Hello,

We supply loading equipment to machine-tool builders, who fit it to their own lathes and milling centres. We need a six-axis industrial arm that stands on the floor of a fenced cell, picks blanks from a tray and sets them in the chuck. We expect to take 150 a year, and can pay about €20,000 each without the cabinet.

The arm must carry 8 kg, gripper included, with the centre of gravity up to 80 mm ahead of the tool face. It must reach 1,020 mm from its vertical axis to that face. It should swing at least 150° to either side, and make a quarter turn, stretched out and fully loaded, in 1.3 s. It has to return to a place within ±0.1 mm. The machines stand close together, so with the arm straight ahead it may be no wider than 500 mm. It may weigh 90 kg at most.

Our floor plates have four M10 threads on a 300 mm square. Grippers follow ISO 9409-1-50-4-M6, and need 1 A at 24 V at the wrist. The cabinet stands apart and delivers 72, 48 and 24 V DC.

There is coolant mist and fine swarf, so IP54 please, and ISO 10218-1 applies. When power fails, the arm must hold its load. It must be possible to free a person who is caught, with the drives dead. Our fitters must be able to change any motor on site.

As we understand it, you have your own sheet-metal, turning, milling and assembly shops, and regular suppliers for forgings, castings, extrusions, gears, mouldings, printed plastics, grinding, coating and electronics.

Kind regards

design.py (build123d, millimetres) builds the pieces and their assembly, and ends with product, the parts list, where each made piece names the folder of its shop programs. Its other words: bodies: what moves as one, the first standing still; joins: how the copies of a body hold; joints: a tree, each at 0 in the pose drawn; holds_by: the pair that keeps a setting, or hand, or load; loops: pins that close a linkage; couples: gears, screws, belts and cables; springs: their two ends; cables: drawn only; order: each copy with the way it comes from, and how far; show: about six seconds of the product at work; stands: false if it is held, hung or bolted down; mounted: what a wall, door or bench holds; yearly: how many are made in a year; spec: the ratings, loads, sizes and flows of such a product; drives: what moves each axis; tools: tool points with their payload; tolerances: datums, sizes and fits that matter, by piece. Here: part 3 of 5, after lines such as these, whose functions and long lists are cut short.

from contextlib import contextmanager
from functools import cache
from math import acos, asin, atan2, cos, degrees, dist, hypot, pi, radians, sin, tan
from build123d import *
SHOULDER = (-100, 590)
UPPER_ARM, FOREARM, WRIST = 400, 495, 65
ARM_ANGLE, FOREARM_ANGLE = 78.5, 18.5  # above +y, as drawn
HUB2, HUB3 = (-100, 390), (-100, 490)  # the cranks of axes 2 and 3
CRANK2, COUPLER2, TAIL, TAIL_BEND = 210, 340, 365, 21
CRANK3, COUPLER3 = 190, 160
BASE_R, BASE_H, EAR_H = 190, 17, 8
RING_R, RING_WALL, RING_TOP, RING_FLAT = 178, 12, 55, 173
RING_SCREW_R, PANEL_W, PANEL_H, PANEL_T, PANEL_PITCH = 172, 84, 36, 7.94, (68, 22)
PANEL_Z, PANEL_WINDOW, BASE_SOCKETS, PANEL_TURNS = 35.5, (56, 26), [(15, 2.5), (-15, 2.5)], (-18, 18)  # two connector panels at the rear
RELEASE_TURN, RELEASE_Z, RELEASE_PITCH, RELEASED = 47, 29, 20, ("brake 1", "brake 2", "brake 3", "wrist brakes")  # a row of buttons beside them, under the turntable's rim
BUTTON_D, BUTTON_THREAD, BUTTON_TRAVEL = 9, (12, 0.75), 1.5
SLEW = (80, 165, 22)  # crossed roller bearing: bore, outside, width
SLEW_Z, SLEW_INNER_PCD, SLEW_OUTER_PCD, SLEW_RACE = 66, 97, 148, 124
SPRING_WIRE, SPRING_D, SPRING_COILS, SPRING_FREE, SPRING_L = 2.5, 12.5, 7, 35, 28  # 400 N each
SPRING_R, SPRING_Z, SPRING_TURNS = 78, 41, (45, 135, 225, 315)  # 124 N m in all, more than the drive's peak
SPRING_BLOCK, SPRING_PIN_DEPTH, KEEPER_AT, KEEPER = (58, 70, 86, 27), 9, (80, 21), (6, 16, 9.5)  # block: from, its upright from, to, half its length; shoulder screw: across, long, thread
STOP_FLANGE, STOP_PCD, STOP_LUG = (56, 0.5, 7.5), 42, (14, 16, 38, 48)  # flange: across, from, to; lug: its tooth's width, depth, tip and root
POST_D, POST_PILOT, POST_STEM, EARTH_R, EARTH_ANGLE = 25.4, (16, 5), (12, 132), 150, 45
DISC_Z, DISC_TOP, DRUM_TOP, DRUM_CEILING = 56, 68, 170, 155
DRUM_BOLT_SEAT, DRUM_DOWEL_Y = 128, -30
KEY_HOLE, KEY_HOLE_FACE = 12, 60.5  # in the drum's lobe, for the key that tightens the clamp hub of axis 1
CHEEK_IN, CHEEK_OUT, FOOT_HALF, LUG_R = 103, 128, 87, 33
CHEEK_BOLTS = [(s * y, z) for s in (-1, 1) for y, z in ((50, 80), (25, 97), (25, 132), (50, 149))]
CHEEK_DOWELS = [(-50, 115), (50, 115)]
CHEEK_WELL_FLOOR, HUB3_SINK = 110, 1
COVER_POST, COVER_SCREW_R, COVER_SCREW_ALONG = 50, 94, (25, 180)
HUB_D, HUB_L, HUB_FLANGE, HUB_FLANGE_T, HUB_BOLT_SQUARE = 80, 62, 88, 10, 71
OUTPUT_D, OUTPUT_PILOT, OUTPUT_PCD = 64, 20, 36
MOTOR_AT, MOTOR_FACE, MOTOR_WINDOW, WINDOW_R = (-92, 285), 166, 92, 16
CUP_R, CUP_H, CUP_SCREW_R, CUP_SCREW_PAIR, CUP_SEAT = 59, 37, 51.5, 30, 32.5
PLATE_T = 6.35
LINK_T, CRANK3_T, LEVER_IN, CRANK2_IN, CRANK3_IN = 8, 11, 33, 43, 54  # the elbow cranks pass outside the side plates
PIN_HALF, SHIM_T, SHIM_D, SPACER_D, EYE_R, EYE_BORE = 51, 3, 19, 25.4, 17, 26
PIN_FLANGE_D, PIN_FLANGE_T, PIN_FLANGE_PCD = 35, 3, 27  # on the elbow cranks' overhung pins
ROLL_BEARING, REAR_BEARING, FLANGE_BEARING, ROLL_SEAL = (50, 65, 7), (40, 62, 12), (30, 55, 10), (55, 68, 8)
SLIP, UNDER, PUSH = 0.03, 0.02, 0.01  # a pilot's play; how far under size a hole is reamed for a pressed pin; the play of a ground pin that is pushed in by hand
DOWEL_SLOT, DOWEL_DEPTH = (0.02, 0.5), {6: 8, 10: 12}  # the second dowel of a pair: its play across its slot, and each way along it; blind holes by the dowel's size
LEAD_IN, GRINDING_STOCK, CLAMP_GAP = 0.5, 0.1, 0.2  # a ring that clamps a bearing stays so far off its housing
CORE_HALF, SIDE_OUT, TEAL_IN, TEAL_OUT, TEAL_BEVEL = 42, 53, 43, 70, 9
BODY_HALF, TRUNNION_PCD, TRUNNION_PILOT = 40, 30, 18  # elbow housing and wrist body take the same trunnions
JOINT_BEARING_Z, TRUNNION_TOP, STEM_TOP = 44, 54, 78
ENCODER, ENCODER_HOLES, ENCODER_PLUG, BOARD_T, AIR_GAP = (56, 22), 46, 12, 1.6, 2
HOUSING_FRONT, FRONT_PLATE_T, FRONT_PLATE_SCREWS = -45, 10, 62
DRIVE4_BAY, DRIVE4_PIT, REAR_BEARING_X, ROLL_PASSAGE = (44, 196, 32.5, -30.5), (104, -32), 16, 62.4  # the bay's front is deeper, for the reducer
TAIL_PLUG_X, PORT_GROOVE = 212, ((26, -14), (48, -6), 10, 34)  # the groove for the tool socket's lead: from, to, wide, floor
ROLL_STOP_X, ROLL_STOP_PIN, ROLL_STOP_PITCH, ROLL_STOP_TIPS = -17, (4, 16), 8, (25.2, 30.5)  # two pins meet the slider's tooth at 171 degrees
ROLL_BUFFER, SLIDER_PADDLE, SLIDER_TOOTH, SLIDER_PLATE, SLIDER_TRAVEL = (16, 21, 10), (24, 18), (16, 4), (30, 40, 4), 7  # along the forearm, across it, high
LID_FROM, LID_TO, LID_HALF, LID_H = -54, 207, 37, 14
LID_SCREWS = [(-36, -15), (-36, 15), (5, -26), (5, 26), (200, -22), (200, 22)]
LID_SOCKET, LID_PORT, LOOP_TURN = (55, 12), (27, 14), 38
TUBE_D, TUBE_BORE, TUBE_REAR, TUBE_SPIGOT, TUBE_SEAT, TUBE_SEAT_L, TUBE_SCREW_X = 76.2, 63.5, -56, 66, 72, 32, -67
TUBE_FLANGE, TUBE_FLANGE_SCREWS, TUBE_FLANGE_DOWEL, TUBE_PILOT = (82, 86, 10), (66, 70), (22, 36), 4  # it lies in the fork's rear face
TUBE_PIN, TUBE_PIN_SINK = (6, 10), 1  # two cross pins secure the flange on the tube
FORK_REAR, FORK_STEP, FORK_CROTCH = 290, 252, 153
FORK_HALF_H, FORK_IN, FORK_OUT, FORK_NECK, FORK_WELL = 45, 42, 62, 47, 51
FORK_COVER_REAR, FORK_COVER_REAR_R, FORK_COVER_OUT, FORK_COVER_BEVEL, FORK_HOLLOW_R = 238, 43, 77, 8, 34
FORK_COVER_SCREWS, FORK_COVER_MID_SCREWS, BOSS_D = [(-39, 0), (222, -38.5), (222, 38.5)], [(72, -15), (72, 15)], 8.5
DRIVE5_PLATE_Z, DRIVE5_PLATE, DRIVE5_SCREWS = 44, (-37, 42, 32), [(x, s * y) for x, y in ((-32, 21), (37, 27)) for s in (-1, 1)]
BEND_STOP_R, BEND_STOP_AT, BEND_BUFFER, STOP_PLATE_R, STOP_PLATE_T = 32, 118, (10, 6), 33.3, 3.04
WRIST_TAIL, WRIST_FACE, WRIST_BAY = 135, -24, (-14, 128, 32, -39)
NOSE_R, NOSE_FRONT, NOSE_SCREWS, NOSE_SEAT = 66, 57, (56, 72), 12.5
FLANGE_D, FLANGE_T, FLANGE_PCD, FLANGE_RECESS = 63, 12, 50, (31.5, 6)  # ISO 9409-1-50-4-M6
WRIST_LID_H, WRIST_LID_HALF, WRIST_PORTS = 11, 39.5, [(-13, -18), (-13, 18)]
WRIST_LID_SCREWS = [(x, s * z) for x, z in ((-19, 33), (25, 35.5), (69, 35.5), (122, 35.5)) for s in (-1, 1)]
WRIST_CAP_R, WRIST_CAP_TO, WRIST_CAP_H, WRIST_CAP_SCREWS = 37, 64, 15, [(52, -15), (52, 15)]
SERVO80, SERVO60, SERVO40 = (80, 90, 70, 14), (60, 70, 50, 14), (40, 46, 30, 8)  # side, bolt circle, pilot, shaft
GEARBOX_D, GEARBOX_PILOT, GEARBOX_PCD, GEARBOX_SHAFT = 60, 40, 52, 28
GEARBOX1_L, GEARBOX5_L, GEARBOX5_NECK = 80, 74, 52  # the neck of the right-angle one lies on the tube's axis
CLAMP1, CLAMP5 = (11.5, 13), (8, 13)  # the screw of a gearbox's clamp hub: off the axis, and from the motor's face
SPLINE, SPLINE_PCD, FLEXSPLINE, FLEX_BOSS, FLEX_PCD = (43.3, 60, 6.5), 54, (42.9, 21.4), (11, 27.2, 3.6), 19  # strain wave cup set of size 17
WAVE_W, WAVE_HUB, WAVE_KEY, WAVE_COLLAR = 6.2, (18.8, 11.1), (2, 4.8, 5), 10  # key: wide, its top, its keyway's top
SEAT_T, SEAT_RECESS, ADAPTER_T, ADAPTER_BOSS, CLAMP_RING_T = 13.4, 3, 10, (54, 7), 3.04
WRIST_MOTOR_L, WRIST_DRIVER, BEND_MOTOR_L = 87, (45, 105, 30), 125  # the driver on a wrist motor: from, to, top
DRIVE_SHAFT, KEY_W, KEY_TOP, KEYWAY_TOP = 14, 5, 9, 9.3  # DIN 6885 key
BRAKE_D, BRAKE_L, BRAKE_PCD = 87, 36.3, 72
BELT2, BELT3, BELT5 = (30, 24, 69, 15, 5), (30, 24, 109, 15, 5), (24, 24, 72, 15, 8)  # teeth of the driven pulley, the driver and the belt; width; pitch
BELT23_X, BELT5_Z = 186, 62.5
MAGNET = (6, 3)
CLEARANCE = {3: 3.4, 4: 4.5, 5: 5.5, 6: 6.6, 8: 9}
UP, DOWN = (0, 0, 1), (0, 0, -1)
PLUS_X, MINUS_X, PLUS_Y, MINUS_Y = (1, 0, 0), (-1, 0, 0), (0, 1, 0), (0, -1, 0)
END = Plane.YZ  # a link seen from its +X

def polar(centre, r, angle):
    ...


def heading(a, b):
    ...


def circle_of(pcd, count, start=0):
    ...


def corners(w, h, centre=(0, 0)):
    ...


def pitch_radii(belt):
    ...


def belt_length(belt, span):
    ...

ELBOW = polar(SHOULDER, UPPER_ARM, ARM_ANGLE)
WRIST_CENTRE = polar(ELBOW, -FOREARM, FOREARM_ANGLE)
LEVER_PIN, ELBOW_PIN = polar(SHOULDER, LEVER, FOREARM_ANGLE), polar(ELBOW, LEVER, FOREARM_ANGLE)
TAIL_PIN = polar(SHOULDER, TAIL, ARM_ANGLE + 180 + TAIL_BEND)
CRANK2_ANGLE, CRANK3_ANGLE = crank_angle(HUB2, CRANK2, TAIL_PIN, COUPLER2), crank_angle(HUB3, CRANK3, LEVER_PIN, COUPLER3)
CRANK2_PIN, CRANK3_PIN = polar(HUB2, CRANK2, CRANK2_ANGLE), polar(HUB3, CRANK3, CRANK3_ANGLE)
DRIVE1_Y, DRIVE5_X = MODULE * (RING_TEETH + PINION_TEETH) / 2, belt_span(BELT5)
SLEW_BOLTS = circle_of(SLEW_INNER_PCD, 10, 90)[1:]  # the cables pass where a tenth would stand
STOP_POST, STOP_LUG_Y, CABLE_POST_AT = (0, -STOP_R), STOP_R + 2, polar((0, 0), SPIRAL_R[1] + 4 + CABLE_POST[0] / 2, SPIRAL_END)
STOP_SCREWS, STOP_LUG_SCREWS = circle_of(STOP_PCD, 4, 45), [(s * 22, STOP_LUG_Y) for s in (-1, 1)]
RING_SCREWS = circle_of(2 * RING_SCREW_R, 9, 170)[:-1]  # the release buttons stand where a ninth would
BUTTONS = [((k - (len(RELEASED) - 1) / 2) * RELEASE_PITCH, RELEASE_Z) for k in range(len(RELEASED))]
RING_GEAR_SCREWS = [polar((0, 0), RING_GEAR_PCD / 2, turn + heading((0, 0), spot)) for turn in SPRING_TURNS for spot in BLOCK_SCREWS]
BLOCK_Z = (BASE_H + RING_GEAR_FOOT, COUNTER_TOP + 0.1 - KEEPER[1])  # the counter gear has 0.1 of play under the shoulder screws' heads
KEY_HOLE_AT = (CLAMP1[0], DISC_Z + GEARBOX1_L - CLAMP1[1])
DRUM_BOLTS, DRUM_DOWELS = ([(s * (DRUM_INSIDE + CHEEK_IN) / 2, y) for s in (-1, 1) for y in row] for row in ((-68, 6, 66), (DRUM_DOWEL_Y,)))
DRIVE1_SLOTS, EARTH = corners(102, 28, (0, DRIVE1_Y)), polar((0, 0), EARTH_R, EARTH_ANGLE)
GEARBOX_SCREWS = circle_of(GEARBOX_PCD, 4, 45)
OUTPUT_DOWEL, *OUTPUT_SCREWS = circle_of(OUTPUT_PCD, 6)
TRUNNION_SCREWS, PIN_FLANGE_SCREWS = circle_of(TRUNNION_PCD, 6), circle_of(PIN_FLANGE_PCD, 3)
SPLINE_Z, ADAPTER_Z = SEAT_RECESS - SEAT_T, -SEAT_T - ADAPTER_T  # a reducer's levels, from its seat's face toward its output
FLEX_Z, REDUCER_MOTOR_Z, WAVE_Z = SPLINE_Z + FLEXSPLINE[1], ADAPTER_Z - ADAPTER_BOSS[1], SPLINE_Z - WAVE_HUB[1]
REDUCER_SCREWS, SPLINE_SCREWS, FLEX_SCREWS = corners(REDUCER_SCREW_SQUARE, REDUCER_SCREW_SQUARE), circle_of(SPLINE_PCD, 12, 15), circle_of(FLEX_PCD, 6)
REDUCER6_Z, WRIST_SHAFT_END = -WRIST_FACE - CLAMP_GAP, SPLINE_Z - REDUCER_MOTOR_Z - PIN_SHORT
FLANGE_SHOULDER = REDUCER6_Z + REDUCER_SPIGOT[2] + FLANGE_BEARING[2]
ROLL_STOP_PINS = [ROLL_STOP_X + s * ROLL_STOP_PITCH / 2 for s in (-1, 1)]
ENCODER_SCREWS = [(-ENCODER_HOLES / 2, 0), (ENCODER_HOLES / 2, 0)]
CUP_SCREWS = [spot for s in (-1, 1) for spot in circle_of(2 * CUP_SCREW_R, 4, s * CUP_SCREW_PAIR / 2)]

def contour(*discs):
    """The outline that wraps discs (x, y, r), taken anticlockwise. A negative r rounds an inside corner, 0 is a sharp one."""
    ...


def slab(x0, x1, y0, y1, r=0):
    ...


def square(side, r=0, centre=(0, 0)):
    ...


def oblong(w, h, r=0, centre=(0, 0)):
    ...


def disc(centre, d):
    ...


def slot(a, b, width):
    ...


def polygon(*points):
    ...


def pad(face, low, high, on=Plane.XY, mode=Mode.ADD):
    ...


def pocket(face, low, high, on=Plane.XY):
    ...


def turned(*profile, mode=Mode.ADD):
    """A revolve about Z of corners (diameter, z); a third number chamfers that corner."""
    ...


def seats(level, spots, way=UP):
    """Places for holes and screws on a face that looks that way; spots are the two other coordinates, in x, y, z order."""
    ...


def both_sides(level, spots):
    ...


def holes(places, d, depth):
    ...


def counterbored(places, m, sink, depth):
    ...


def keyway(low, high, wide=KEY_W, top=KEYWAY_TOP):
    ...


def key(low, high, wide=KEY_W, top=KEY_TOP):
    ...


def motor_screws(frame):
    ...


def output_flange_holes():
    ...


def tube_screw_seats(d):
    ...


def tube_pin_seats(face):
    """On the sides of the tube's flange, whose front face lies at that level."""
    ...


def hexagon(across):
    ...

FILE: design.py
def make_shoulder_screw():
    d, long, threaded = KEEPER
    with BuildPart() as screw:
        turned((0, -threaded), (5, -threaded, 0.5), (5, -2.4), (3.9, -2.4), (3.9, 0), (d, 0), (d, long), (10, long), (10, long + 4.5, 0.5), (0, long + 4.5))
        pocket(hexagon(3), long + 2.1, long + 4.5)
    return screw.part


def make_set_screw():
    with BuildPart() as screw:
        turned((0, -10), (6, -10, 0.6), (6, 0), (0, 0))
        pocket(hexagon(3), -3.5, 0)
    return screw.part


def make_tapping_screw():
    with BuildPart() as screw:
        turned((0, -9.5), (0.6, -9.5), (2.9, -7.2), (2.9, 0), (5.5, 0), (5.5, 2.4, 1), (0, 2.4))
    return screw.part


@cache
def dowel(d, length):
    with BuildPart() as pin:
        turned((0, 0), (d, 0, 0.1 * d), (d, length, 0.1 * d), (0, length))
    return pin.part


@cache
def sleeve(bore, d, length):
    with BuildPart() as ring:
        turned((bore, 0), (d, 0), (d, length), (bore, length))
    return ring.part


@cache
def inner_ring(size):
    bore, d, width = size
    with BuildPart() as ring:
        turned((bore, 0, 0.3), (bore + 0.32 * (d - bore), 0), (bore + 0.32 * (d - bore), width), (bore, width, 0.3))
    return ring.part


@cache
def outer_ring(size):
    """With its balls and seals."""
    bore, d, width = size
    inside, lip = bore + 0.34 * (d - bore), bore + 0.7 * (d - bore)
    with BuildPart() as ring:
        turned((inside, 0.3), (lip, 0.3), (lip, 0), (d, 0, 0.3), (d, width, 0.3), (lip, width), (lip, width - 0.3), (inside, width - 0.3))
    return ring.part


def make_slew_inner_ring():
    bore, _, width = SLEW
    with BuildPart() as ring:
        turned((bore, 0, 0.6), (SLEW_RACE - 2, 0), (SLEW_RACE - 2, width), (bore, width, 0.6))
        holes(seats(width, circle_of(SLEW_INNER_PCD, 10, 90)), 5, width)
    return ring.part


def make_slew_outer_ring():
    _, d, width = SLEW
    with BuildPart() as ring:
        turned((SLEW_RACE + 2, 0), (d, 0, 0.6), (d, width, 0.6), (SLEW_RACE + 2, width), (SLEW_RACE + 2, width - 4), (SLEW_RACE - 1.9, width - 6), (SLEW_RACE - 1.9, 6), (SLEW_RACE + 2, 4))
        counterbored(seats(width, circle_of(SLEW_OUTER_PCD, 10)), 5, 5.4, width)
    return ring.part


@cache
def circlip(groove, wide, thick):
    with BuildPart() as ring:
        turned((groove, 0), (groove + 2 * wide, 0), (groove + 2 * wide, thick), (groove, thick))
        pocket(slab(-2.1, 2.1, -groove, 0), 0, thick)
    return ring.part


def make_roll_seal():
    bore, d, width = ROLL_SEAL
    with BuildPart() as seal:
        turned((d, 0), (d, width, LEAD_IN), (bore + 2, width), (bore, 3), (bore + 2, 1.5), (bore + 4, width - 2), (d - 3, width - 2), (d - 3, 0))
    return seal.part


def make_turret_seal():
    """Drawn free: the turntable presses its lip down by 1."""
    inside = 2 * (RING_R - RING_WALL)
    with BuildPart() as seal:
        turned((inside + 1, RING_TOP - 4), (inside + 8, RING_TOP - 4), (inside + 8, RING_TOP - 1), (inside + 3, DISC_Z + 1), (inside + 1, DISC_Z + 1), (inside + 4, RING_TOP - 1), (inside + 1, RING_TOP - 1))
    return seal.part


def make_earth_lug():
    with BuildPart() as lug:
        pad(contour((0, 0, 4), (6, 0, 1.5)), 0, 0.8)
        pad(disc((0, 2.2), 4.4), 6, 12, END)
        pocket(disc((0, 2.2), 3), 6, 12, END)
        holes(seats(0.8, [(0, 0)]), 4.3, 0.8)
    return lug.part


def hole_plug(d):
    with BuildPart() as plug:
        turned((d - 3, -7), (d - 0.4, -7), (d + 0.5, -5), (d - 0.2, -4.5), (d + 0.5, -2.5), (d - 0.2, -2), (d - 0.2, 0), (d + 3, 0), (d + 3, 1.5, 1), (0, 1.5), (0, 0), (d - 3, 0))
    return plug.part


def make_roll_buffer():
    with BuildPart() as block:
        pad(oblong(*ROLL_BUFFER[:2]), -ROLL_BUFFER[2], 0)
    return block.part


def make_release_switch():
    with BuildPart() as body:
        turned((0, -18), (10, -18), (10, -12), (BUTTON_THREAD[0], -12), (BUTTON_THREAD[0], 0), (14, 0), (14, 1.5, 0.8), (0, 1.5))
        holes(seats(1.5, [(0, 0)]), BUTTON_D + 0.2, 2.5 + BUTTON_TRAVEL)
        for x in (-2.5, 2.5):
            pad(oblong(0.5, 2.2, 0, (x, 0)), -23, -18)  # solder tabs
    return body.part


def make_release_button():
    with BuildPart() as button:
        turned((0, -1), (BUTTON_D, -1), (BUTTON_D, 1.8, 0.25), (0, 1.8))
    return button.part


def make_cover_post():
    with BuildPart() as post:
        pad(hexagon(7), 0, COVER_POST)
        pad(disc((0, 0), 4), -8, 0)
        holes(seats(COVER_POST, [(0, 0)]), 4, 10)
    return post.part


def make_board_post():
    with BuildPart() as post:
        pad(hexagon(5.5), 0, 10)
        pad(disc((0, 0), 3), -6, 0)
        holes(seats(10, [(0, 0)]), 3, 7)
    return post.part


def servo(frame, length, cap):
    """A motor's case, its flange on z = 0; cap is the side, corner radius and length of what stands behind stator and brake."""
    (side, _, pilot, shaft), (wide, r, long) = frame, cap
    flange, relief = round(side / 10), side / 12 + 0.5
    with BuildPart() as case:
        pad(square(side), -length, 0)
        chamfer(case.edges().filter_by(Axis.Z), side / 14)
        pad(square(wide, r), -length - long, -length)
        for x, y in motor_screws(frame):
            pocket(slot((x, y), (2 * x, 2 * y), 2 * relief), -length - long, -flange)
        holes(seats(0, motor_screws(frame)), CLEARANCE[4 if frame is SERVO40 else 5], flange)
        pad(disc((0, 0), pilot), 0, 2)
        holes(seats(2, [(0, 0)]), shaft + 0.2, length - 2)
        holes(seats(-flange - 4, [(0, 0)]), 0.6 * side + 0.6, length - flange - 14)
    return case.part


def rotor(frame, length, shaft_length, keyed):
    side, _, _, shaft = frame
    with BuildPart() as core:
        pad(disc((0, 0), shaft), 5 - length, shaft_length)
        pad(disc((0, 0), 0.6 * side), 11 - length, -round(side / 10) - 5)
        if keyed:
            key(8, shaft_length - 2)
    return core.part


def make_crank_motor():
    with BuildPart() as motor:
        add(servo(SERVO80, 78, (60, 10, 18)))
        pad(slab(-10, 10, -52, -40, 2), -35, -15)  # socket
    return motor.part


def make_crank_motor_rotor():
    return rotor(SERVO80, 78, 32, keyed=True)


def make_turret_motor():
    with BuildPart() as motor:
        add(servo(SERVO60, 100, (38, 18.5, 18)))
        pad(slab(-10, 10, -42, -30, 2), -80, -60)  # socket
    return motor.part


def make_turret_motor_rotor():
    return rotor(SERVO60, 100, 22, keyed=False)


def make_wrist_motor():
    """Its driver lies along one side, with three sockets in its front: bus in, bus out, and the tool's inputs and outputs."""
    front, rear, top = WRIST_DRIVER
    with BuildPart() as motor:
        add(servo(SERVO40, WRIST_MOTOR_L, (38, 6, rear - WRIST_MOTOR_L)))
        holes(seats(2, [(0, 0)]), WAVE_COLLAR + 0.2, 6)
        pad(slab(20.2, top, -20, 20, 2), -rear, -front)
        pad(slab(18, 21, -12, 12), -rear, -front)
    return motor.part


def make_bend_motor():
    """Its driver, and the sockets, lie at its end."""
    return servo(SERVO40, 77, (40, 6, BEND_MOTOR_L - 77))


def make_bend_motor_rotor():
    return rotor(SERVO40, 77, 20, keyed=False)


def make_wrist_motor_rotor():
    """Its keyed shaft ends short of the wave generator's face, so that the end screw clamps that against the collar."""
    collar, end = WAVE_Z - REDUCER_MOTOR_Z, WRIST_SHAFT_END
    with BuildPart() as core:
        add(rotor(SERVO40, WRIST_MOTOR_L, end, keyed=False))
        pad(disc((0, 0), WAVE_COLLAR), -3, collar)
        key(collar + 1, end - 1, *WAVE_KEY[:2])
        holes(seats(end, [(0, 0)]), 3, 8)
    return core.part


def make_circular_spline():
    bore, d, wide = SPLINE
    with BuildPart() as ring:
        turned((bore, SPLINE_Z), (d - UNDER, SPLINE_Z, 0.3), (d - UNDER, SPLINE_Z - wide, 0.3), (bore, SPLINE_Z - wide))
        holes(seats(SPLINE_Z, SPLINE_SCREWS), 3.5, wide)
    return ring.part


def make_flexspline():
    d, (bore, boss, thick), wall = FLEXSPLINE[0], FLEX_BOSS, 0.4
    floor, rim = FLEX_Z - thick, SPLINE_Z - WAVE_W
    with BuildPart() as cup:
        turned((bore, FLEX_Z), (boss, FLEX_Z), (boss, floor + wall), (d, floor + wall, 1), (d, rim), (d - 2 * wall, rim), (d - 2 * wall, floor, 0.8), (bore, floor))
        holes(seats(FLEX_Z, FLEX_SCREWS), 3.5, thick)
    return cup.part


def make_wave_generator():
    d, hub, bore = FLEXSPLINE[0] - 1, WAVE_HUB[0], SERVO40[3]
    with BuildPart() as cam:
        turned((bore, SPLINE_Z), (d, SPLINE_Z, LEAD_IN), (d, SPLINE_Z - WAVE_W), (hub, SPLINE_Z - WAVE_W), (hub, WAVE_Z), (bore, WAVE_Z))
        keyway(WAVE_Z, SPLINE_Z, WAVE_KEY[0], WAVE_KEY[2])
    return cam.part


def planets(sun, ring, low, high):
    for spot in circle_of((sun + ring) / 2, 3):
        pad(disc(spot, (ring - sun) / 2 - 0.4), low, high)


def make_turret_gearbox_housing():
    """Two-stage planetary gearbox of size 60; its output face lies on z = 0."""
    back = -GEARBOX1_L
    with BuildPart() as housing:
        turned((DRIVE_SHAFT + 0.2, 3), (GEARBOX_PILOT - SLIP, 3, LEAD_IN), (GEARBOX_PILOT - SLIP, 0), (GEARBOX_D, 0, 1), (GEARBOX_D, back), (26, back), (26, -27), (40, -27), (40, -10), (DRIVE_SHAFT + 0.2, -10))
        pad(square(SERVO60[0], 5), back, back + 24)
        holes(seats(back, [(0, 0)], DOWN), 36, 24)
        holes(seats(-SERVO60[0] / 2, [(CLAMP1[0], back + CLAMP1[1])], MINUS_Y), 8, SERVO60[0] / 2 - 8)  # for the clamp hub's key
        holes(seats(0, GEARBOX_SCREWS), 4, 8)
        motor_seat(seats(back, [(0, 0)], DOWN)[0], SERVO60)
    return housing.part


def motor_seat(face, frame):
    holes([face], frame[2] + SLIP, 2.5)
    holes([face * place for place in seats(0, motor_screws(frame))], 4 if frame is SERVO40 else 5, 10)


def make_bend_gearbox_housing():
    """Right-angle gearbox of size 60; its output face lies on z = 0, and its neck takes the motor."""
    neck = (0, -DRIVE5_PLATE_Z)
    with BuildPart() as housing:
        turned((0, 3), (GEARBOX_PILOT - SLIP, 3, LEAD_IN), (GEARBOX_PILOT - SLIP, 0), (GEARBOX_D, 0, 1), (GEARBOX_D, -GEARBOX5_L, 2), (0, -GEARBOX5_L))
        pad(square(SERVO40[0], 3, neck), 0, GEARBOX5_NECK, END)
        holes(seats(3, [(0, 0)]), DRIVE_SHAFT + 0.2, 13)
        holes(seats(-10, [(0, 0)]), 48, GEARBOX5_L - 20)
        pocket(disc(neck, 26), 0, GEARBOX5_NECK, END)
        holes(seats(neck[1] - SERVO40[0] / 2, [(GEARBOX5_NECK - CLAMP5[1], CLAMP5[0])], DOWN), 6, SERVO40[0] / 2 - 5)  # for the clamp hub's key, which comes through the fork's right side
        holes(seats(0, GEARBOX_SCREWS), 4, 8)
        motor_seat(seats(GEARBOX5_NECK, [neck], PLUS_X)[0], SERVO40)
    return housing.part


def make_bend_gearbox_output():
    with BuildPart() as carrier:
        add(make_gearbox_output())
        pad(disc((0, 0), 46), 7.5 - DRIVE5_PLATE_Z, -26)  # the bevel wheel
    return carrier.part


def make_bend_gearbox_input():
    """The bevel pinion, drawn from the motor's face."""
    with BuildPart() as pinion:
        turned((SERVO40[3], 3), (24, 3), (24, 25), (14, 25), (14, 42, 2), (0, 42), (0, 23), (SERVO40[3], 23))
        holes(seats(12, [(CLAMP5[0], CLAMP5[1])], PLUS_Y), 5.5, 8)  # the clamp screw's head
    return pinion.part


def make_gearbox_output():
    with BuildPart() as carrier:
        pad(disc((0, 0), DRIVE_SHAFT), -11, GEARBOX_SHAFT)
        pad(disc((0, 0), 38), -15, -10.5)
        planets(18, 40, -26, -15)
        key(5, GEARBOX_SHAFT - 2)
        holes(seats(GEARBOX_SHAFT, [(0, 0)]), 5, 13)
    return carrier.part


def make_turret_gearbox_input():
    back, bore = -GEARBOX1_L, SERVO60[3]
    with BuildPart() as sun:
        turned((0, -15.5), (18, -15.5), (18, -27.5), (25, -27.5), (25, back + 23), (34, back + 23), (34, back + 3), (bore, back + 3), (bore, back + 23), (0, back + 23))
        holes(seats(-17, [(CLAMP1[0], back + CLAMP1[1])], MINUS_Y), 7, 12)  # the clamp screw's head
    return sun.part


def make_crank_gearbox_housing():
    """Two-stage planetary gearbox with an output flange; its steel back is the brake's friction face. The cheek's face lies on z = 0."""
    d, nose = HUB_D - SLIP, 6 - HUB_L
    with BuildPart() as housing:
        turned((50.2, nose), (d, nose, 1), (d, 0), (DRIVE_SHAFT + 0.2, 0), (DRIVE_SHAFT + 0.2, -4), (68, -4), (68, -36), (50.2, -36))
        pad(square(HUB_FLANGE, 12), 0, HUB_FLANGE_T)
        holes(seats(HUB_FLANGE_T, [(0, 0)]), DRIVE_SHAFT + 0.2, HUB_FLANGE_T)
        holes(seats(HUB_FLANGE_T, corners(HUB_BOLT_SQUARE, HUB_BOLT_SQUARE)), CLEARANCE[6], HUB_FLANGE_T)
        holes(seats(HUB_FLANGE_T, circle_of(BRAKE_PCD, 3, 90)), 4, HUB_FLANGE_T)
    return housing.part


def make_crank_gearbox_output():
    face = -HUB_L
    with BuildPart() as carrier:
        turned((0, face - 5), (OUTPUT_PILOT - SLIP, face - 5, LEAD_IN), (OUTPUT_PILOT - SLIP, face), (OUTPUT_D, face, LEAD_IN), (OUTPUT_D, face + 5.5), (50, face + 5.5), (50, -35.5), (66, -35.5), (66, -29), (0, -29))
        planets(20, 68, -29, -5)
        output_flange_holes()
    return carrier.part


def make_crank_gearbox_input():
    with BuildPart() as sun:
        pad(disc((0, 0), 20), -28.5, -4.5)
        pad(disc((0, 0), DRIVE_SHAFT), -4.5, 72)
        key(HUB_FLANGE_T + 2, 70)
    return sun.part


def make_brake_body():
    spots = circle_of(BRAKE_PCD, 3, 90)
    with BuildPart() as body:
        turned((25, 6), (BRAKE_D - 1, 6), (BRAKE_D - 1, 11.2), (BRAKE_D, 11.2), (BRAKE_D, BRAKE_L, 0.9), (52, BRAKE_L), (52, BRAKE_L - 0.8), (25, BRAKE_L - 0.8))
        for spot in spots:
            pad(disc(spot, 8), 0, 6)
        holes(seats(BRAKE_L, spots), 4.3, BRAKE_L)
    return body.part


def make_brake_rotor():
    with BuildPart() as hub:
        turned((DRIVE_SHAFT, 0.1), (62, 0.1), (62, 5.9), (24, 5.9), (24, 18), (DRIVE_SHAFT, 18))
        keyway(0, 18)
    return hub.part


def toothed_rim(belt, which, phase):
    """The outline of the belt's driven pulley (0) or driver (1), with a groove at that angle."""
    teeth, size = belt[which], belt[4] / 5
    r, points = pitch_radii(belt)[which] - 0.6 * size, []
    for k in range(teeth):
        points += [polar((0, 0), r - depth * size, phase + 360 * k / teeth + degrees(along * size / r)) for along, depth in ((-1.95, 0), (-1.45, 2.1), (1.45, 2.1), (1.95, 0))]
    return polygon(*points)


@cache
def keyed_pulley(belt, which):
    """Its belt runs on z = 0, and a groove lies over the keyway. Only a driver has flanges, so that the belt slides off the other."""
    half, flange = belt[3] / 2 + 0.5, disc((0, 0), 2 * pitch_radii(belt)[which] + 4)
    with BuildPart() as pulley:
        pad(toothed_rim(belt, which, 0), -half, half)
        if which:
            pad(flange, half, half + 1)
            pad(flange, -half - 1, -half)
        holes(seats(half + 1, [(0, 0)]), DRIVE_SHAFT - 0.03, 2 * half + 2)
        keyway(-half - 1, half + 1)
    return pulley.part


def belt_phases(belt, span):
    """Where a tooth lies on the driven pulley and on the driver, from the line that joins them."""
    r1, r2 = pitch_radii(belt)
    a, step = asin((r1 - r2) / span), belt_length(belt, span) / belt[2]
    middle = span * cos(a) + r2 * (pi / 2 - a)
    return 90 - degrees(a), degrees((middle - round(middle / step) * step) / r2)


def toothed_belt(belt, span):
    """The driven pulley stands at the origin, the driver at x = span."""
    r1, r2 = pitch_radii(belt)
    a, total = asin((r1 - r2) / span), belt_length(belt, span)
    run, wrap, size = span * cos(a), r2 * (pi - 2 * a), belt[4] / 5

    def along(s, h):
        s %= total
        if s < run:
            return polar(polar((0, 0), r1 + h, 90 - degrees(a)), s, -degrees(a))
        if s < run + wrap:
            return polar((span, 0), r2 + h, 90 - degrees(a + (s - run) / r2))
        if s < 2 * run + wrap:
            return polar(polar((span, 0), r2 + h, degrees(a) - 90), s - run - wrap, 180 + degrees(a))
        return polar((0, 0), r1 + h, degrees(a - (s - 2 * run - wrap) / r1) - 90)

    with BuildPart() as band:
        pad(contour((0, 0, r1 + 1.2 * size), (span, 0, r2 + 1.2 * size)), -belt[3] / 2, belt[3] / 2)
        pocket(polygon(*[along(k * total / belt[2] + s * size, h * size) for k in range(belt[2]) for s, h in ((-1.7, -0.57), (-1, -2.5), (1, -2.5), (1.7, -0.57))]), -belt[3], belt[3])
    return band.part


def make_wrist_pulley():
    top = BELT5_Z + BELT5[3] / 2 + 1
    with BuildPart() as pulley:
        pad(toothed_rim(BELT5, 0, belt_phases(BELT5, DRIVE5_X)[0]), TRUNNION_TOP, top)
        holes(seats(top, [(0, 0)]), TRUNNION_PILOT, top - TRUNNION_TOP)
        counterbored(seats(top, TRUNNION_SCREWS), 4, top - TRUNNION_TOP - 9, top - TRUNNION_TOP)
    return pulley.part


@cache
def panel_socket(thread, tail, d, height):
    """A round connector that screws into a wall at z = 0."""
    with BuildPart() as shell:
        pad(disc((0, 0), thread), -tail, 0)
        pad(hexagon(d), 0, 3)
        turned((0, 3), (d - 2, 3), (d - 2, height, LEAD_IN), (d - 5, height), (d - 5, 4), (0, 4))
    return shell.part


def locknut():
    with BuildPart() as nut:
        pad(hexagon(14), 0, 3)
        holes(seats(3, [(0, 0)]), 12, 3)
    return nut.part


def make_dust_cap():
    with BuildPart() as cap:
        turned((0, 7), (6, 7), (6, 12), (10, 12), (10, 18, 1), (0, 18))
    return cap.part


def make_straight_plug():
    with BuildPart() as plug:
        turned((0, 4.5), (10, 4.5), (10, 10), (14.5, 10), (14.5, 20), (13, 20), (13, 34), (8, 46), (0, 46))
    return plug.part


def make_angled_plug():
    with BuildPart() as plug:
        turned((0, 4.5), (10, 4.5), (10, 10), (14.5, 10), (14.5, 20), (13, 20), (13, 37, 2), (0, 37))
        pad(disc((0, 30), 12), 0, 18, END)
        pad(disc((0, 30), 8.5), 18, 28, END)
    return plug.part


def make_gland():
    with BuildPart() as gland:
        pad(disc((0, 0), 12), -6, 0)
        pad(hexagon(14), 0, 3)
        pad(disc((0, 0), 12), 3, 6)
        pad(hexagon(14), 6, 13)
        turned((0, 13), (13.5, 13), (13.5, 17, 2.5), (0, 17))
        holes(seats(17, [(0, 0)]), 6, 23)
    return gland.part


# ================================================================ the copies, their bodies and their order
PLACES, BODIES, JOINS, STEPS = {}, {"base": []}, [], [[]]
FLIP = Rot(180, 0, 0)  # takes a piece to the robot's right side
LEFT, RIGHT = Pos(), FLIP


def across(at, angle=0):
    """The frame of a link in the arm's plane."""
    return Plane.YZ.location * Location((*at, 0), (0, 0, angle))


def lift(z):
    return Pos(0, 0, z)


def facing(level, spot, way):
    return seats(level, [spot], way)[0]


def pointing(place, way, length=1):
    return [round(length * c, 5) for c in (place * Pos(*way)).position - place.position]


def new_copy(name, body, place):
    PLACES.setdefault(name, []).append(place)
    BODIES.setdefault(body, []).append(f"{name}-{len(PLACES[name])}")
    return BODIES[body][-1]


def step(copies, way, travel):
    STEPS[-1].append({"put": copies, "from": way, "travel": travel} if STEPS[-1] else {"put": copies})


def put(name, body, place, way=UP, travel=40, **joined):
    """One copy, which comes from that way in its own frame; press=, glue= or snap= names the copy that holds it."""
    copy = new_copy(name, body, place)
    step([copy], pointing(place, way), travel)
    JOINS.extend([copy, other, how] for how, other in joined.items())
    return copy


def put_all(name, body, frame, places, travel=30):
    """Copies that all come in along their own axis."""
    ways = {}
    for place in places:
        ways.setdefault(tuple(pointing(frame * place, UP)), []).append(new_copy(name, body, frame * place))
    for way, copies in ways.items():
        step(copies, way, travel)


def screws(m, length, body, frame, places, kind="Cap"):
    put_all(f"{kind} screw M{m}x{length}", body, frame, places, length + 5)


def sunk_screws(m, length, body, frame, places):
    screws(m, length, body, frame, places, "Countersunk")


def put_unit(way, travel, *parts):
    """The parts (name, body, place) of a bought unit, which go in together."""
    copies = [new_copy(*part) for part in parts]
    step(copies, pointing(parts[0][2], way), travel)
    return copies


def put_bearing(name, outer, inner, place, way=UP, travel=30, seat=None):
    """Gives the inner ring; the outer one is pressed into the seat."""
    rings = put_unit(way, travel, (f"{name} outer ring", outer, place), (f"{name} inner ring", inner, place))
    if seat:
        JOINS.append([rings[0], seat, "press"])
    return rings[1]


def pressed(shaft, *hubs):
    JOINS.extend([shaft, hub, "press"] for hub in hubs)


def put_belt(name, body, place):
    STEPS[-1].append({"put": [new_copy(name, body, place)], "in_place": "threaded"})


@contextmanager
def bench(name, frame=LEFT, way=UP, travel=100, path=None):
    """What is put in here is built aside, and goes in as one."""
    STEPS.append([])
    yield
    steps = STEPS.pop()
    STEPS[-1].append({"group": name, "steps": steps})
    first = all("group" in s for s in STEPS[-1])
    STEPS[-1].append({"put": ["@" + name]} | ({"path": path} if path else {} if first else {"from": pointing(frame, way), "travel": travel}))


TURRET = across((0, 0))
ARM, FORE, FORK = across(SHOULDER, ARM_ANGLE), across(ELBOW, FOREARM_ANGLE), across(WRIST_CENTRE, FOREARM_ANGLE)
LEVER_FRAME, ROD = across(SHOULDER, FOREARM_ANGLE), across(LEVER_PIN, ARM_ANGLE)
COUPLER2_FRAME, COUPLER3_FRAME = across(CRANK2_PIN, heading(CRANK2_PIN, TAIL_PIN)), across(LEVER_PIN, heading(LEVER_PIN, CRANK3_PIN))
ROLL, TOOL = FORE * END.location, FORK * facing(0, (0, 0), MINUS_X)
ELBOW_LID, WRIST_LID = FORE * facing(BODY_HALF, (0, 0), PLUS_Y), FORK * facing(FORK_HALF_H, (0, 0), PLUS_Y)
LOOP_SOCKET = ELBOW_LID * Pos(LID_SOCKET[0], -LID_SOCKET[1], LID_H) * Rot(0, 0, LOOP_TURN)
ARM_RIGHT = ARM * FLIP * lift(TEAL_OUT)  # the outside of the right teal side
DRIVE1, DRIVE4 = facing(DISC_Z, (0, DRIVE1_Y), DOWN), FORE * facing(DRIVE4_BAY[0], (0, 0), MINUS_X)
DRIVE5, DRIVE6 = FORK * Pos(DRIVE5_X, 0, DRIVE5_PLATE_Z), TOOL * lift(REDUCER6_Z)
MOTOR5, FORK_JOINT = FORK * facing(DRIVE5_X + GEARBOX5_NECK, (0, 0), MINUS_X), FORK * facing(FORK_REAR - TUBE_SEAT_L, (0, 0), PLUS_X)
PANEL_FRONT, REAR_PANELS = facing(-RING_FLAT, (0, PANEL_Z), MINUS_Y), [Rot(0, 0, turn) * facing(RING_FLAT, (0, PANEL_Z), PLUS_Y) for turn in PANEL_TURNS]
SOCKETS = dict(zip(("motor 1", "motor 2", "motor 3", "signals"), [panel * Pos(*spot, PANEL_T) for panel in REAR_PANELS for spot in BASE_SOCKETS]))
RELEASES = {f"release {name}": Rot(0, 0, RELEASE_TURN) * facing(RING_FLAT, spot, PLUS_Y) for name, spot in zip(RELEASED, BUTTONS)}
SPRING_SEATS = [Rot(0, 0, turn) * facing(-SPRING_L / 2, (SPRING_R, SPRING_Z), PLUS_Y) for turn in SPRING_TURNS]
EARTH_LUG = Pos(*EARTH, BASE_H) * Rot(0, 0, EARTH_ANGLE + 90)
CENTRE = [(0, 0)]


def put_encoder(body, face, high, length):
    put_all(f"Board spacer {high}", body, face, seats(0, ENCODER_SCREWS))
    put("Encoder board", body, face * lift(high))
    screws(3, length, body, face, seats(high + BOARD_T, ENCODER_SCREWS))


def put_motor(name, face, body, rotor, frame=SERVO40, travel=30):
    """Gives the rotor."""
    shaft = put_unit(DOWN, travel, (name, body, face), (f"{name} rotor", rotor, face))[1]
    screws(*((4, 12) if frame is SERVO40 else (5, 12)), body, face, seats(-round(frame[0] / 10), motor_screws(frame), DOWN))
    return shaft


def put_flexspline(face, body):
    ring = FLEX_Z - FLEX_BOSS[2] - CLAMP_RING_T
    put("Flexspline", body, face, DOWN)
    put("Clamp ring", body, face * lift(ring), DOWN)
    screws(3, 12, body, face, seats(ring, FLEX_SCREWS, DOWN))


def put_reducer(face, body, rotor, *drop):
    """The circular spline slides over the flexspline, and the motor's wave generator into it; drop: their way into a bay."""
    with bench(f"{body} spline", path=[pointing(face, DOWN, 34), *drop]):
        put("Reducer seat", body, face)
        put("Circular spline", body, face, DOWN)
        screws(3, 12, body, face, seats(SPLINE_Z - SPLINE[2], SPLINE_SCREWS, DOWN))
    with bench(f"{body} motor", path=[pointing(face, DOWN, 14), *drop]):
        put("Motor adapter", body, face)
        put_motor("Wrist motor", face * lift(REDUCER_MOTOR_Z), body, rotor)
        put("Wave generator", rotor, face)
        put("End washer", rotor, face * lift(SPLINE_Z))
        screws(3, 8, rotor, face, seats(SPLINE_Z + 1, CENTRE))
    screws(4, 35, body, face, seats(ADAPTER_Z, REDUCER_SCREWS, DOWN))


def put_end_discs(name, body, centre):
    put_all(name, body, centre, both_sides(PIN_HALF, CENTRE))
    sunk_screws(5, 12, body, centre, both_sides(PIN_HALF + SHIM_T, CENTRE))


def put_eyes(link, body, pin_body, centre, floor, shim=None, middle=None):
    """A link bearing in each side of a link, with the spacer that lies against it and the one between the two."""
    if middle:
        put(middle, pin_body[0], centre * lift(-floor), travel=70)
    for side in (LEFT, RIGHT):
        put_bearing("Link bearing", body, pin_body[side is RIGHT], centre * side * lift(floor), seat=link)
        if shim:
            put("Pin spacer", pin_body[side is RIGHT], centre * side * lift(shim), UP if shim > floor else DOWN, 15)

def build_base():
    put("Base plate", "base", Pos())
    put("Pedestal", "base", Pos())
    with bench("magnet post"):
        post = put("Magnet post", "base", Pos())
        put("Magnet", "base", lift(DRUM_TOP + 3 - AIR_GAP - MAGNET[1]), glue=post)
    pressed(post, "Base plate-1")
    screws(5, 20, "base", Pos(), seats(6, CENTRE, DOWN))
    put("Ring gear", "base", Pos(), travel=170)
    for k, (turn, seat) in enumerate(zip(SPRING_TURNS, SPRING_SEATS), 1):
        with bench(f"spring block {k}", travel=60):
            put("Dowel 6x28", "base", seat * lift(1 - SPRING_PIN_DEPTH), press=put("Spring block", "base", Rot(0, 0, turn)))
            put("Gear spring", "base", seat)
    screws(5, 25, "base", Pos(), seats(BLOCK_Z[1], RING_GEAR_SCREWS))
    put("Counter gear", "base", Pos(), travel=150)  # a spanner on its lugs winds it up until the shoulder screws enter, and again while the pinion goes into mesh
    put_all("Shoulder screw", "base", Pos(), [Rot(0, 0, turn) * facing(BLOCK_Z[1], KEEPER_AT, UP) for turn in SPRING_TURNS])
    stop = put("Stop post", "base", Pos(*STOP_POST), DOWN, 60)
    sunk_screws(6, 16, "base", Pos(*STOP_POST), seats(STOP_FLANGE[1], STOP_SCREWS, DOWN))
    put("Stop buffer", "base", Pos(*STOP_POST, BASE_H), press=stop)
    put("Earth lug", "base", EARTH_LUG)
    screws(4, 8, "base", EARTH_LUG, seats(0.8, CENTRE))
    ring = put("Base ring", "base", Pos(), travel=170)
    screws(5, 20, "base", Pos(), seats(6, RING_SCREWS, DOWN))
    put("Turret seal", "base", Pos(), travel=130, press=ring)
    put("Service cover", "base", PANEL_FRONT)
    put_all("Connector panel", "base", Pos(), REAR_PANELS)
    for panel_frame in (PANEL_FRONT, *REAR_PANELS):
        sunk_screws(4, 16, "base", panel_frame, seats(PANEL_T, corners(*PANEL_PITCH)))
    for name, place in SOCKETS.items():
        put("Signal socket" if name == "signals" else "Motor socket", "base", place)
    for name, place in RELEASES.items():
        put_unit(UP, 30, ("Release switch", "base", place), ("Release button", name, place))


def build_turret_floor():
    """The gears' mesh is set and the cables' loop is laid while the turntable lies open; the drum and the motor then come from above."""
    output = DRIVE1 * Rot(0, 0, 90)
    with bench("turret floor", travel=160):
        table = put("Turntable", "turret", Pos())
        for spot in DRUM_DOWELS:
            put("Dowel 6x14", "turret", Pos(*spot, DISC_TOP - 7), press=table)
        put("Stop lug", "turret", Pos(), DOWN)
        sunk_screws(8, 20, "turret", Pos(), seats(DISC_TOP, STOP_LUG_SCREWS))
        put_bearing("Turret bearing", "turret", "base", lift(SLEW_Z))
        screws(5, 25, "turret", Pos(), seats(SLEW_Z + SLEW[2] - 5.4, circle_of(SLEW_OUTER_PCD, 10)))
        put("Cable post", "turret", Pos(*CABLE_POST_AT, DISC_TOP))
        sunk_screws(6, 20, "turret", Pos(), seats(DISC_Z, [CABLE_POST_AT], DOWN))
        put("Turret drive plate", "turret", Pos(0, DRIVE1_Y, DISC_Z - PLATE_T), DOWN)
        screws(5, 20, "turret", Pos(), seats(DISC_TOP, DRIVE1_SLOTS))
        _, shaft, sun = put_unit(DOWN, 60, ("Turret gearbox housing", "turret", DRIVE1), ("Turret gearbox output", "turret pinion", output), ("Turret gearbox input", "turret rotor", DRIVE1))
        sunk_screws(4, 12, "turret", DRIVE1, seats(PLATE_T, GEARBOX_SCREWS))
        put("Turret pinion", "turret pinion", output * lift(GEARBOX_SHAFT) * FLIP, DOWN, press=shaft)
        put("End disc", "turret pinion", output * lift(GEARBOX_SHAFT))
        sunk_screws(5, 12, "turret pinion", output, seats(GEARBOX_SHAFT + SHIM_T, CENTRE))
    screws(5, 70, "base", Pos(), seats(6, SLEW_BOLTS, DOWN))
    drum = put("Drum", "turret", Pos(), travel=170)
    screws(6, 70, "turret", Pos(), seats(DRUM_BOLT_SEAT, DRUM_BOLTS))
    pressed(put_motor("Turret motor", DRIVE1 * lift(-GEARBOX1_L) * Rot(0, 0, 180), "turret", "turret rotor", SERVO60, 80), sun)
    put("Key hole plug", "turret", facing(DRIVE1_Y + KEY_HOLE_FACE, KEY_HOLE_AT, PLUS_Y), travel=15, press=drum)  # once the clamp hub is tight
    put_encoder("turret", Rot(0, 0, 180) * lift(DRUM_TOP), 3, 10)


CRANKS = {  # hub, angle, length, the cheek's face, the driven side, belt
    "shoulder": (HUB2, CRANK2_ANGLE, CRANK2, CHEEK_OUT, LEFT, BELT2),
    "elbow": (HUB3, CRANK3_ANGLE, CRANK3, CHEEK_OUT - HUB3_SINK, RIGHT, BELT3),
}


def crank_body(joint, side):
    return f"{joint} crank" if side is CRANKS[joint][4] else f"{joint} guide crank"


def pulley_angles(joint):
    hub, *_, belt = CRANKS[joint]
    return [heading(hub, MOTOR_AT) + phase for phase in belt_phases(belt, dist(hub, MOTOR_AT))]


def build_cheek(name, side):
    """It is pushed over a shoulder bearing, its dowels into the drum, and its elbow crank's pin into the coupler's bearing."""
    with bench(name.lower(), TURRET * side, travel=110):
        plate = put(name, "turret", TURRET)
        for spot in CHEEK_DOWELS:
            put("Dowel 10x26", "turret", across(spot) * side * lift(CHEEK_IN - DOWEL_DEPTH[10] + 0.5), DOWN, press=plate)
        for joint, (hub, angle, length, face, driven, _) in CRANKS.items():
            fixed, turning, body = across(hub) * side * lift(face), across(hub, angle) * side, crank_body(joint, side)
            if side is driven:
                put_unit(UP, 90, ("Crank gearbox housing", "turret", fixed), ("Crank gearbox output", body, turning * lift(face)),
                         ("Crank gearbox input", f"{joint} input", across(hub, pulley_angles(joint)[0]) * side * lift(face)))
            else:
                with bench(f"{joint} guide", fixed, travel=90):
                    housing = put("Guide housing", "turret", fixed)
                    front = put_bearing("Hub bearing", "turret", body, fixed * lift(14 - HUB_L), DOWN, seat=housing)
                    spindle = put("Guide spindle", body, turning * lift(face), DOWN, 80, press=front)
                    pressed(spindle, put_bearing("Lever bearing", "turret", body, fixed * lift(-3), seat=housing))
                    put("Circlip 25", body, turning * lift(face + 4), snap=spindle)
                    put("Magnet", body, turning * lift(face + HUB_FLANGE_T + 3 - AIR_GAP - MAGNET[1]), glue=spindle)
                    put_encoder("turret", fixed * lift(HUB_FLANGE_T), 3, 10)
            screws(6, 20, "turret", fixed, seats(HUB_FLANGE_T, corners(HUB_BOLT_SQUARE, HUB_BOLT_SQUARE)))
            (inner, thick), (out, inward) = (CRANK2_IN, LINK_T) if joint == "shoulder" else (CRANK3_IN, CRANK3_T), (1, DOWN) if side is LEFT else (-1, UP)
            if joint == "shoulder":
                put("Crank spacer", body, turning * lift(inner + LINK_T), DOWN)
                crank = put(body.capitalize(), body, across(hub, angle) * lift(out * inner), inward)
            else:
                crank = put("Elbow crank", body, across(hub, angle) * lift(out * (inner + thick / 2) - thick / 2), inward)
            put("Dowel 6x28" if joint == "shoulder" else "Dowel 6x14", body, turning * Pos(*OUTPUT_DOWEL, inner + thick - 7), DOWN, press=crank)
            screws(6, 30 if joint == "shoulder" else 18, body, turning, seats(inner, OUTPUT_SCREWS, DOWN))
        put("Elbow crank pin", body, turning * Pos(length, 0), DOWN)
        screws(4, 10, body, turning * Pos(length, 0), seats(CRANK3_IN - PIN_FLANGE_T, PIN_FLANGE_SCREWS, DOWN))
        cup = across(MOTOR_AT) * side * lift(CHEEK_IN) * FLIP
        put("Motor cup", "turret", cup)
        screws(4, 40, "turret", cup, seats(CUP_SEAT, CUP_SCREWS))
    sunk_screws(8, 40, "turret", TURRET, seats(CHEEK_OUT, CHEEK_BOLTS) if side is LEFT else seats(-CHEEK_OUT, CHEEK_BOLTS, DOWN))


def build_wrist():
    with bench("wrist", FORK, MINUS_X, 200):
        put("Wrist nose", "wrist", TOOL)
        bearing_face = TOOL * lift(FLANGE_SHOULDER - FLANGE_BEARING[2])
        flange = put("Tool flange", "flange", TOOL, press=put_bearing("Flange bearing", "wrist", "flange", bearing_face, DOWN))
        put("Circlip 30", "flange", bearing_face * FLIP, snap=flange)
        sunk_screws(5, 12, "flange", TOOL, seats(WRIST - FLANGE_RECESS[1], CENTRE))
        put_flexspline(DRIVE6, "flange")
        put_reducer(DRIVE6, "wrist", "flange rotor")
        put("Wrist body", "wrist", FORK, PLUS_X, 130)
        screws(5, 20, "wrist", TOOL, seats(NOSE_SEAT - WRIST_FACE, corners(NOSE_SCREWS[1], NOSE_SCREWS[0])))
        put("Wrist lid", "wrist", WRIST_LID)
        screws(3, 10, "wrist", WRIST_LID, seats(3.5, WRIST_LID_SCREWS))
        for spot in WRIST_PORTS:
            put_port("wrist", WRIST_LID * Pos(*spot, WRIST_LID_H))


def put_port(body, place):
    put("Dust cap", body, place, press=put("Tool socket", body, place))


def put_trunnion(name, body, frame, carrier, seat):
    """On the bench its bearing is pressed on by the inner ring, up to the collar. A sleeve that passes the collar then presses the outer ring into its seat, so the balls carry neither force."""
    with bench(f"{body} {name.lower()}", frame, travel=50):
        hub = put(name, body, frame)
        pressed(hub, put_bearing("Joint bearing", carrier, body, frame * lift(JOINT_BEARING_Z), DOWN, seat=seat))
        if name == "Encoder trunnion":
            put("Magnet", body, frame * lift(STEM_TOP - MAGNET[1]), glue=hub)


def build_fork():
    pinion = FORK * Pos(DRIVE5_X, 0, BELT5_Z) * Rot(0, 0, belt_phases(BELT5, DRIVE5_X)[1])
    outside = FORK * FLIP * lift(FORK_COVER_OUT)
    with bench("fork", FORK, MINUS_X, 140):
        fork = put("Fork", "tube", FORK)
        build_wrist()
        put_trunnion("Trunnion", "wrist", FORK, "tube", fork)
        put("Wrist pulley", "wrist", FORK)
        screws(4, 30, "wrist", FORK, seats(TRUNNION_TOP + 9, TRUNNION_SCREWS))
        put_trunnion("Encoder trunnion", "wrist", FORK * FLIP, "tube", fork)
        put("Bend stop plate", "wrist", FORK * FLIP * lift(TRUNNION_TOP))
        sunk_screws(4, 25, "wrist", FORK * FLIP, seats(TRUNNION_TOP + STOP_PLATE_T, TRUNNION_SCREWS))
        stop = FORK * FLIP * Pos(BEND_STOP_R, 0, FORK_WELL)
        put("Bend buffer", "tube", stop, press=put("Dowel 6x14", "tube", stop * lift(BEND_BUFFER[1] - 14), press=fork))
        with bench("bend drive", FORK, travel=140):
            put("Bend drive plate", "tube", DRIVE5)
            _, shaft, sun = put_unit(DOWN, 60, ("Bend gearbox housing", "tube", DRIVE5), ("Bend gearbox output", "bend pinion", pinion * lift(DRIVE5_PLATE_Z - BELT5_Z)), ("Bend gearbox input", "bend rotor", MOTOR5))
            sunk_screws(4, 12, "tube", DRIVE5, seats(PLATE_T, GEARBOX_SCREWS))
            put("Bend pinion", "bend pinion", pinion, press=shaft)
        screws(4, 12, "tube", DRIVE5, seats(PLATE_T, DRIVE5_SCREWS))
        pressed(put_motor("Bend motor", MOTOR5, "tube", "bend rotor", travel=80), sun)
        put_belt("Bend belt", "tube", FORK * lift(BELT5_Z))
        put("Dowel 6x14", "tube", FORK_JOINT * Pos(*TUBE_FLANGE_DOWEL, -6.5), press=fork)
    for seat in seats(TUBE_SEAT_L - 6.5, corners(*TUBE_FLANGE_SCREWS)):  # each comes in beside the tube, and then along it
        STEPS[-1].append({"put": [new_copy("Cap screw M6x40", "tube", FORK_JOINT * seat)], "path": [pointing(FORK_JOINT, UP, 50), pointing(FORK_JOINT, (seat.position.X, seat.position.Y, 0), 2)]})
    put("Left fork cover", "tube", FORK)
    sunk_screws(4, 25, "tube", FORK, seats(FORK_COVER_OUT, FORK_COVER_MID_SCREWS))
    with bench("right fork cover", FORK, DOWN, 40):
        put("Right fork cover", "tube", FORK)
        put_encoder("tube", outside, 3, 12)
        put("Wrist cap", "tube", outside)
        put_all("Tapping screw", "tube", outside, seats(-3.5, WRIST_CAP_SCREWS, DOWN), 15)
    screws(4, 12, "tube", FORK, both_sides(FORK_OUT + 5, FORK_COVER_SCREWS))


def build_forearm():
    front = FORE * facing(HOUSING_FRONT, (0, 0), MINUS_X)
    with bench("forearm", ARM, PLUS_X, 120):
        housing = put("Elbow housing", "forearm", FORE)
        with bench("roll shaft", FORE, MINUS_X, 120):  # it slides into the warmed housing
            shaft = put("Roll shaft", "tube", ROLL)
            with bench("front plate", ROLL, travel=120):
                put("Roll seal", "forearm", front * lift(FRONT_PLATE_T - ROLL_SEAL[2]), press=put("Front plate", "forearm", front))
            pressed(shaft, put_bearing("Roll bearing", "forearm", "tube", ROLL * lift(HOUSING_FRONT), travel=110))
            put("Circlip 50", "tube", ROLL * lift(HOUSING_FRONT + ROLL_BEARING[2]), travel=110, snap=shaft)
            pressed(shaft, put_bearing("Rear bearing", "forearm", "tube", ROLL * lift(REAR_BEARING_X), travel=50))
            for x in ROLL_STOP_PINS:
                put("Stop pin", "tube", FORE * facing(ROLL_STOP_PIN[1] - ROLL_STOP_TIPS[1], (x, 0), MINUS_Y), press=shaft)
            put_flexspline(DRIVE4, "tube")
        JOINS.extend([ring, housing, "press"] for ring in BODIES["forearm"][-2:])
        sunk_screws(5, 20, "forearm", front, seats(FRONT_PLATE_T, corners(FRONT_PLATE_SCREWS, FRONT_PLATE_SCREWS)))
        put_reducer(DRIVE4, "forearm", "roll rotor", pointing(FORE, PLUS_Y, 85))
        put_all("Set screw M6x10", "forearm", FORE, seats(TAIL_PLUG_X, REDUCER_SCREWS, PLUS_X), 40)  # they close the driver's holes
        for place in seats(0, [(ROLL_STOP_X, s * (SLIDER_PADDLE[1] + ROLL_BUFFER[1]) / 2) for s in (-1, 1)]):
            put("Roll buffer", "forearm", ELBOW_LID * place, glue=housing)
        put("Stop slider", "forearm", ELBOW_LID * Pos(ROLL_STOP_X, 0))
        with bench("tube", ROLL, DOWN, 70):
            tube = put("Tube", "tube", ROLL)
            flange = put("Tube flange", "tube", FORK_JOINT, DOWN, 50, press=tube)
            for seat in tube_pin_seats(0):
                pressed(put("Dowel 6x10", "tube", FORK_JOINT * seat * lift(-TUBE_PIN[1] - TUBE_PIN_SINK)), flange, tube)
        pressed(shaft, tube)
        sunk_screws(5, 16, "tube", ROLL, tube_screw_seats(TUBE_D))
        build_fork()
        put("Elbow lid", "forearm", ELBOW_LID)
        screws(3, 12, "forearm", ELBOW_LID, seats(6, LID_SCREWS))
        put_port("forearm", ELBOW_LID * Pos(LID_PORT[0], -LID_PORT[1], LID_H))
        put("Angled plug", "forearm", LOOP_SOCKET, press=put("Elbow socket", "forearm", LOOP_SOCKET))


def put_locknut(name, wall):
    """It goes in by a cap's open side, and onto the thread behind that wall."""
    STEPS[-1].append({"put": [new_copy(name, "upper arm", wall * FLIP)], "path": [pointing(wall, DOWN, 8), pointing(ARM_RIGHT, DOWN, 30)]})
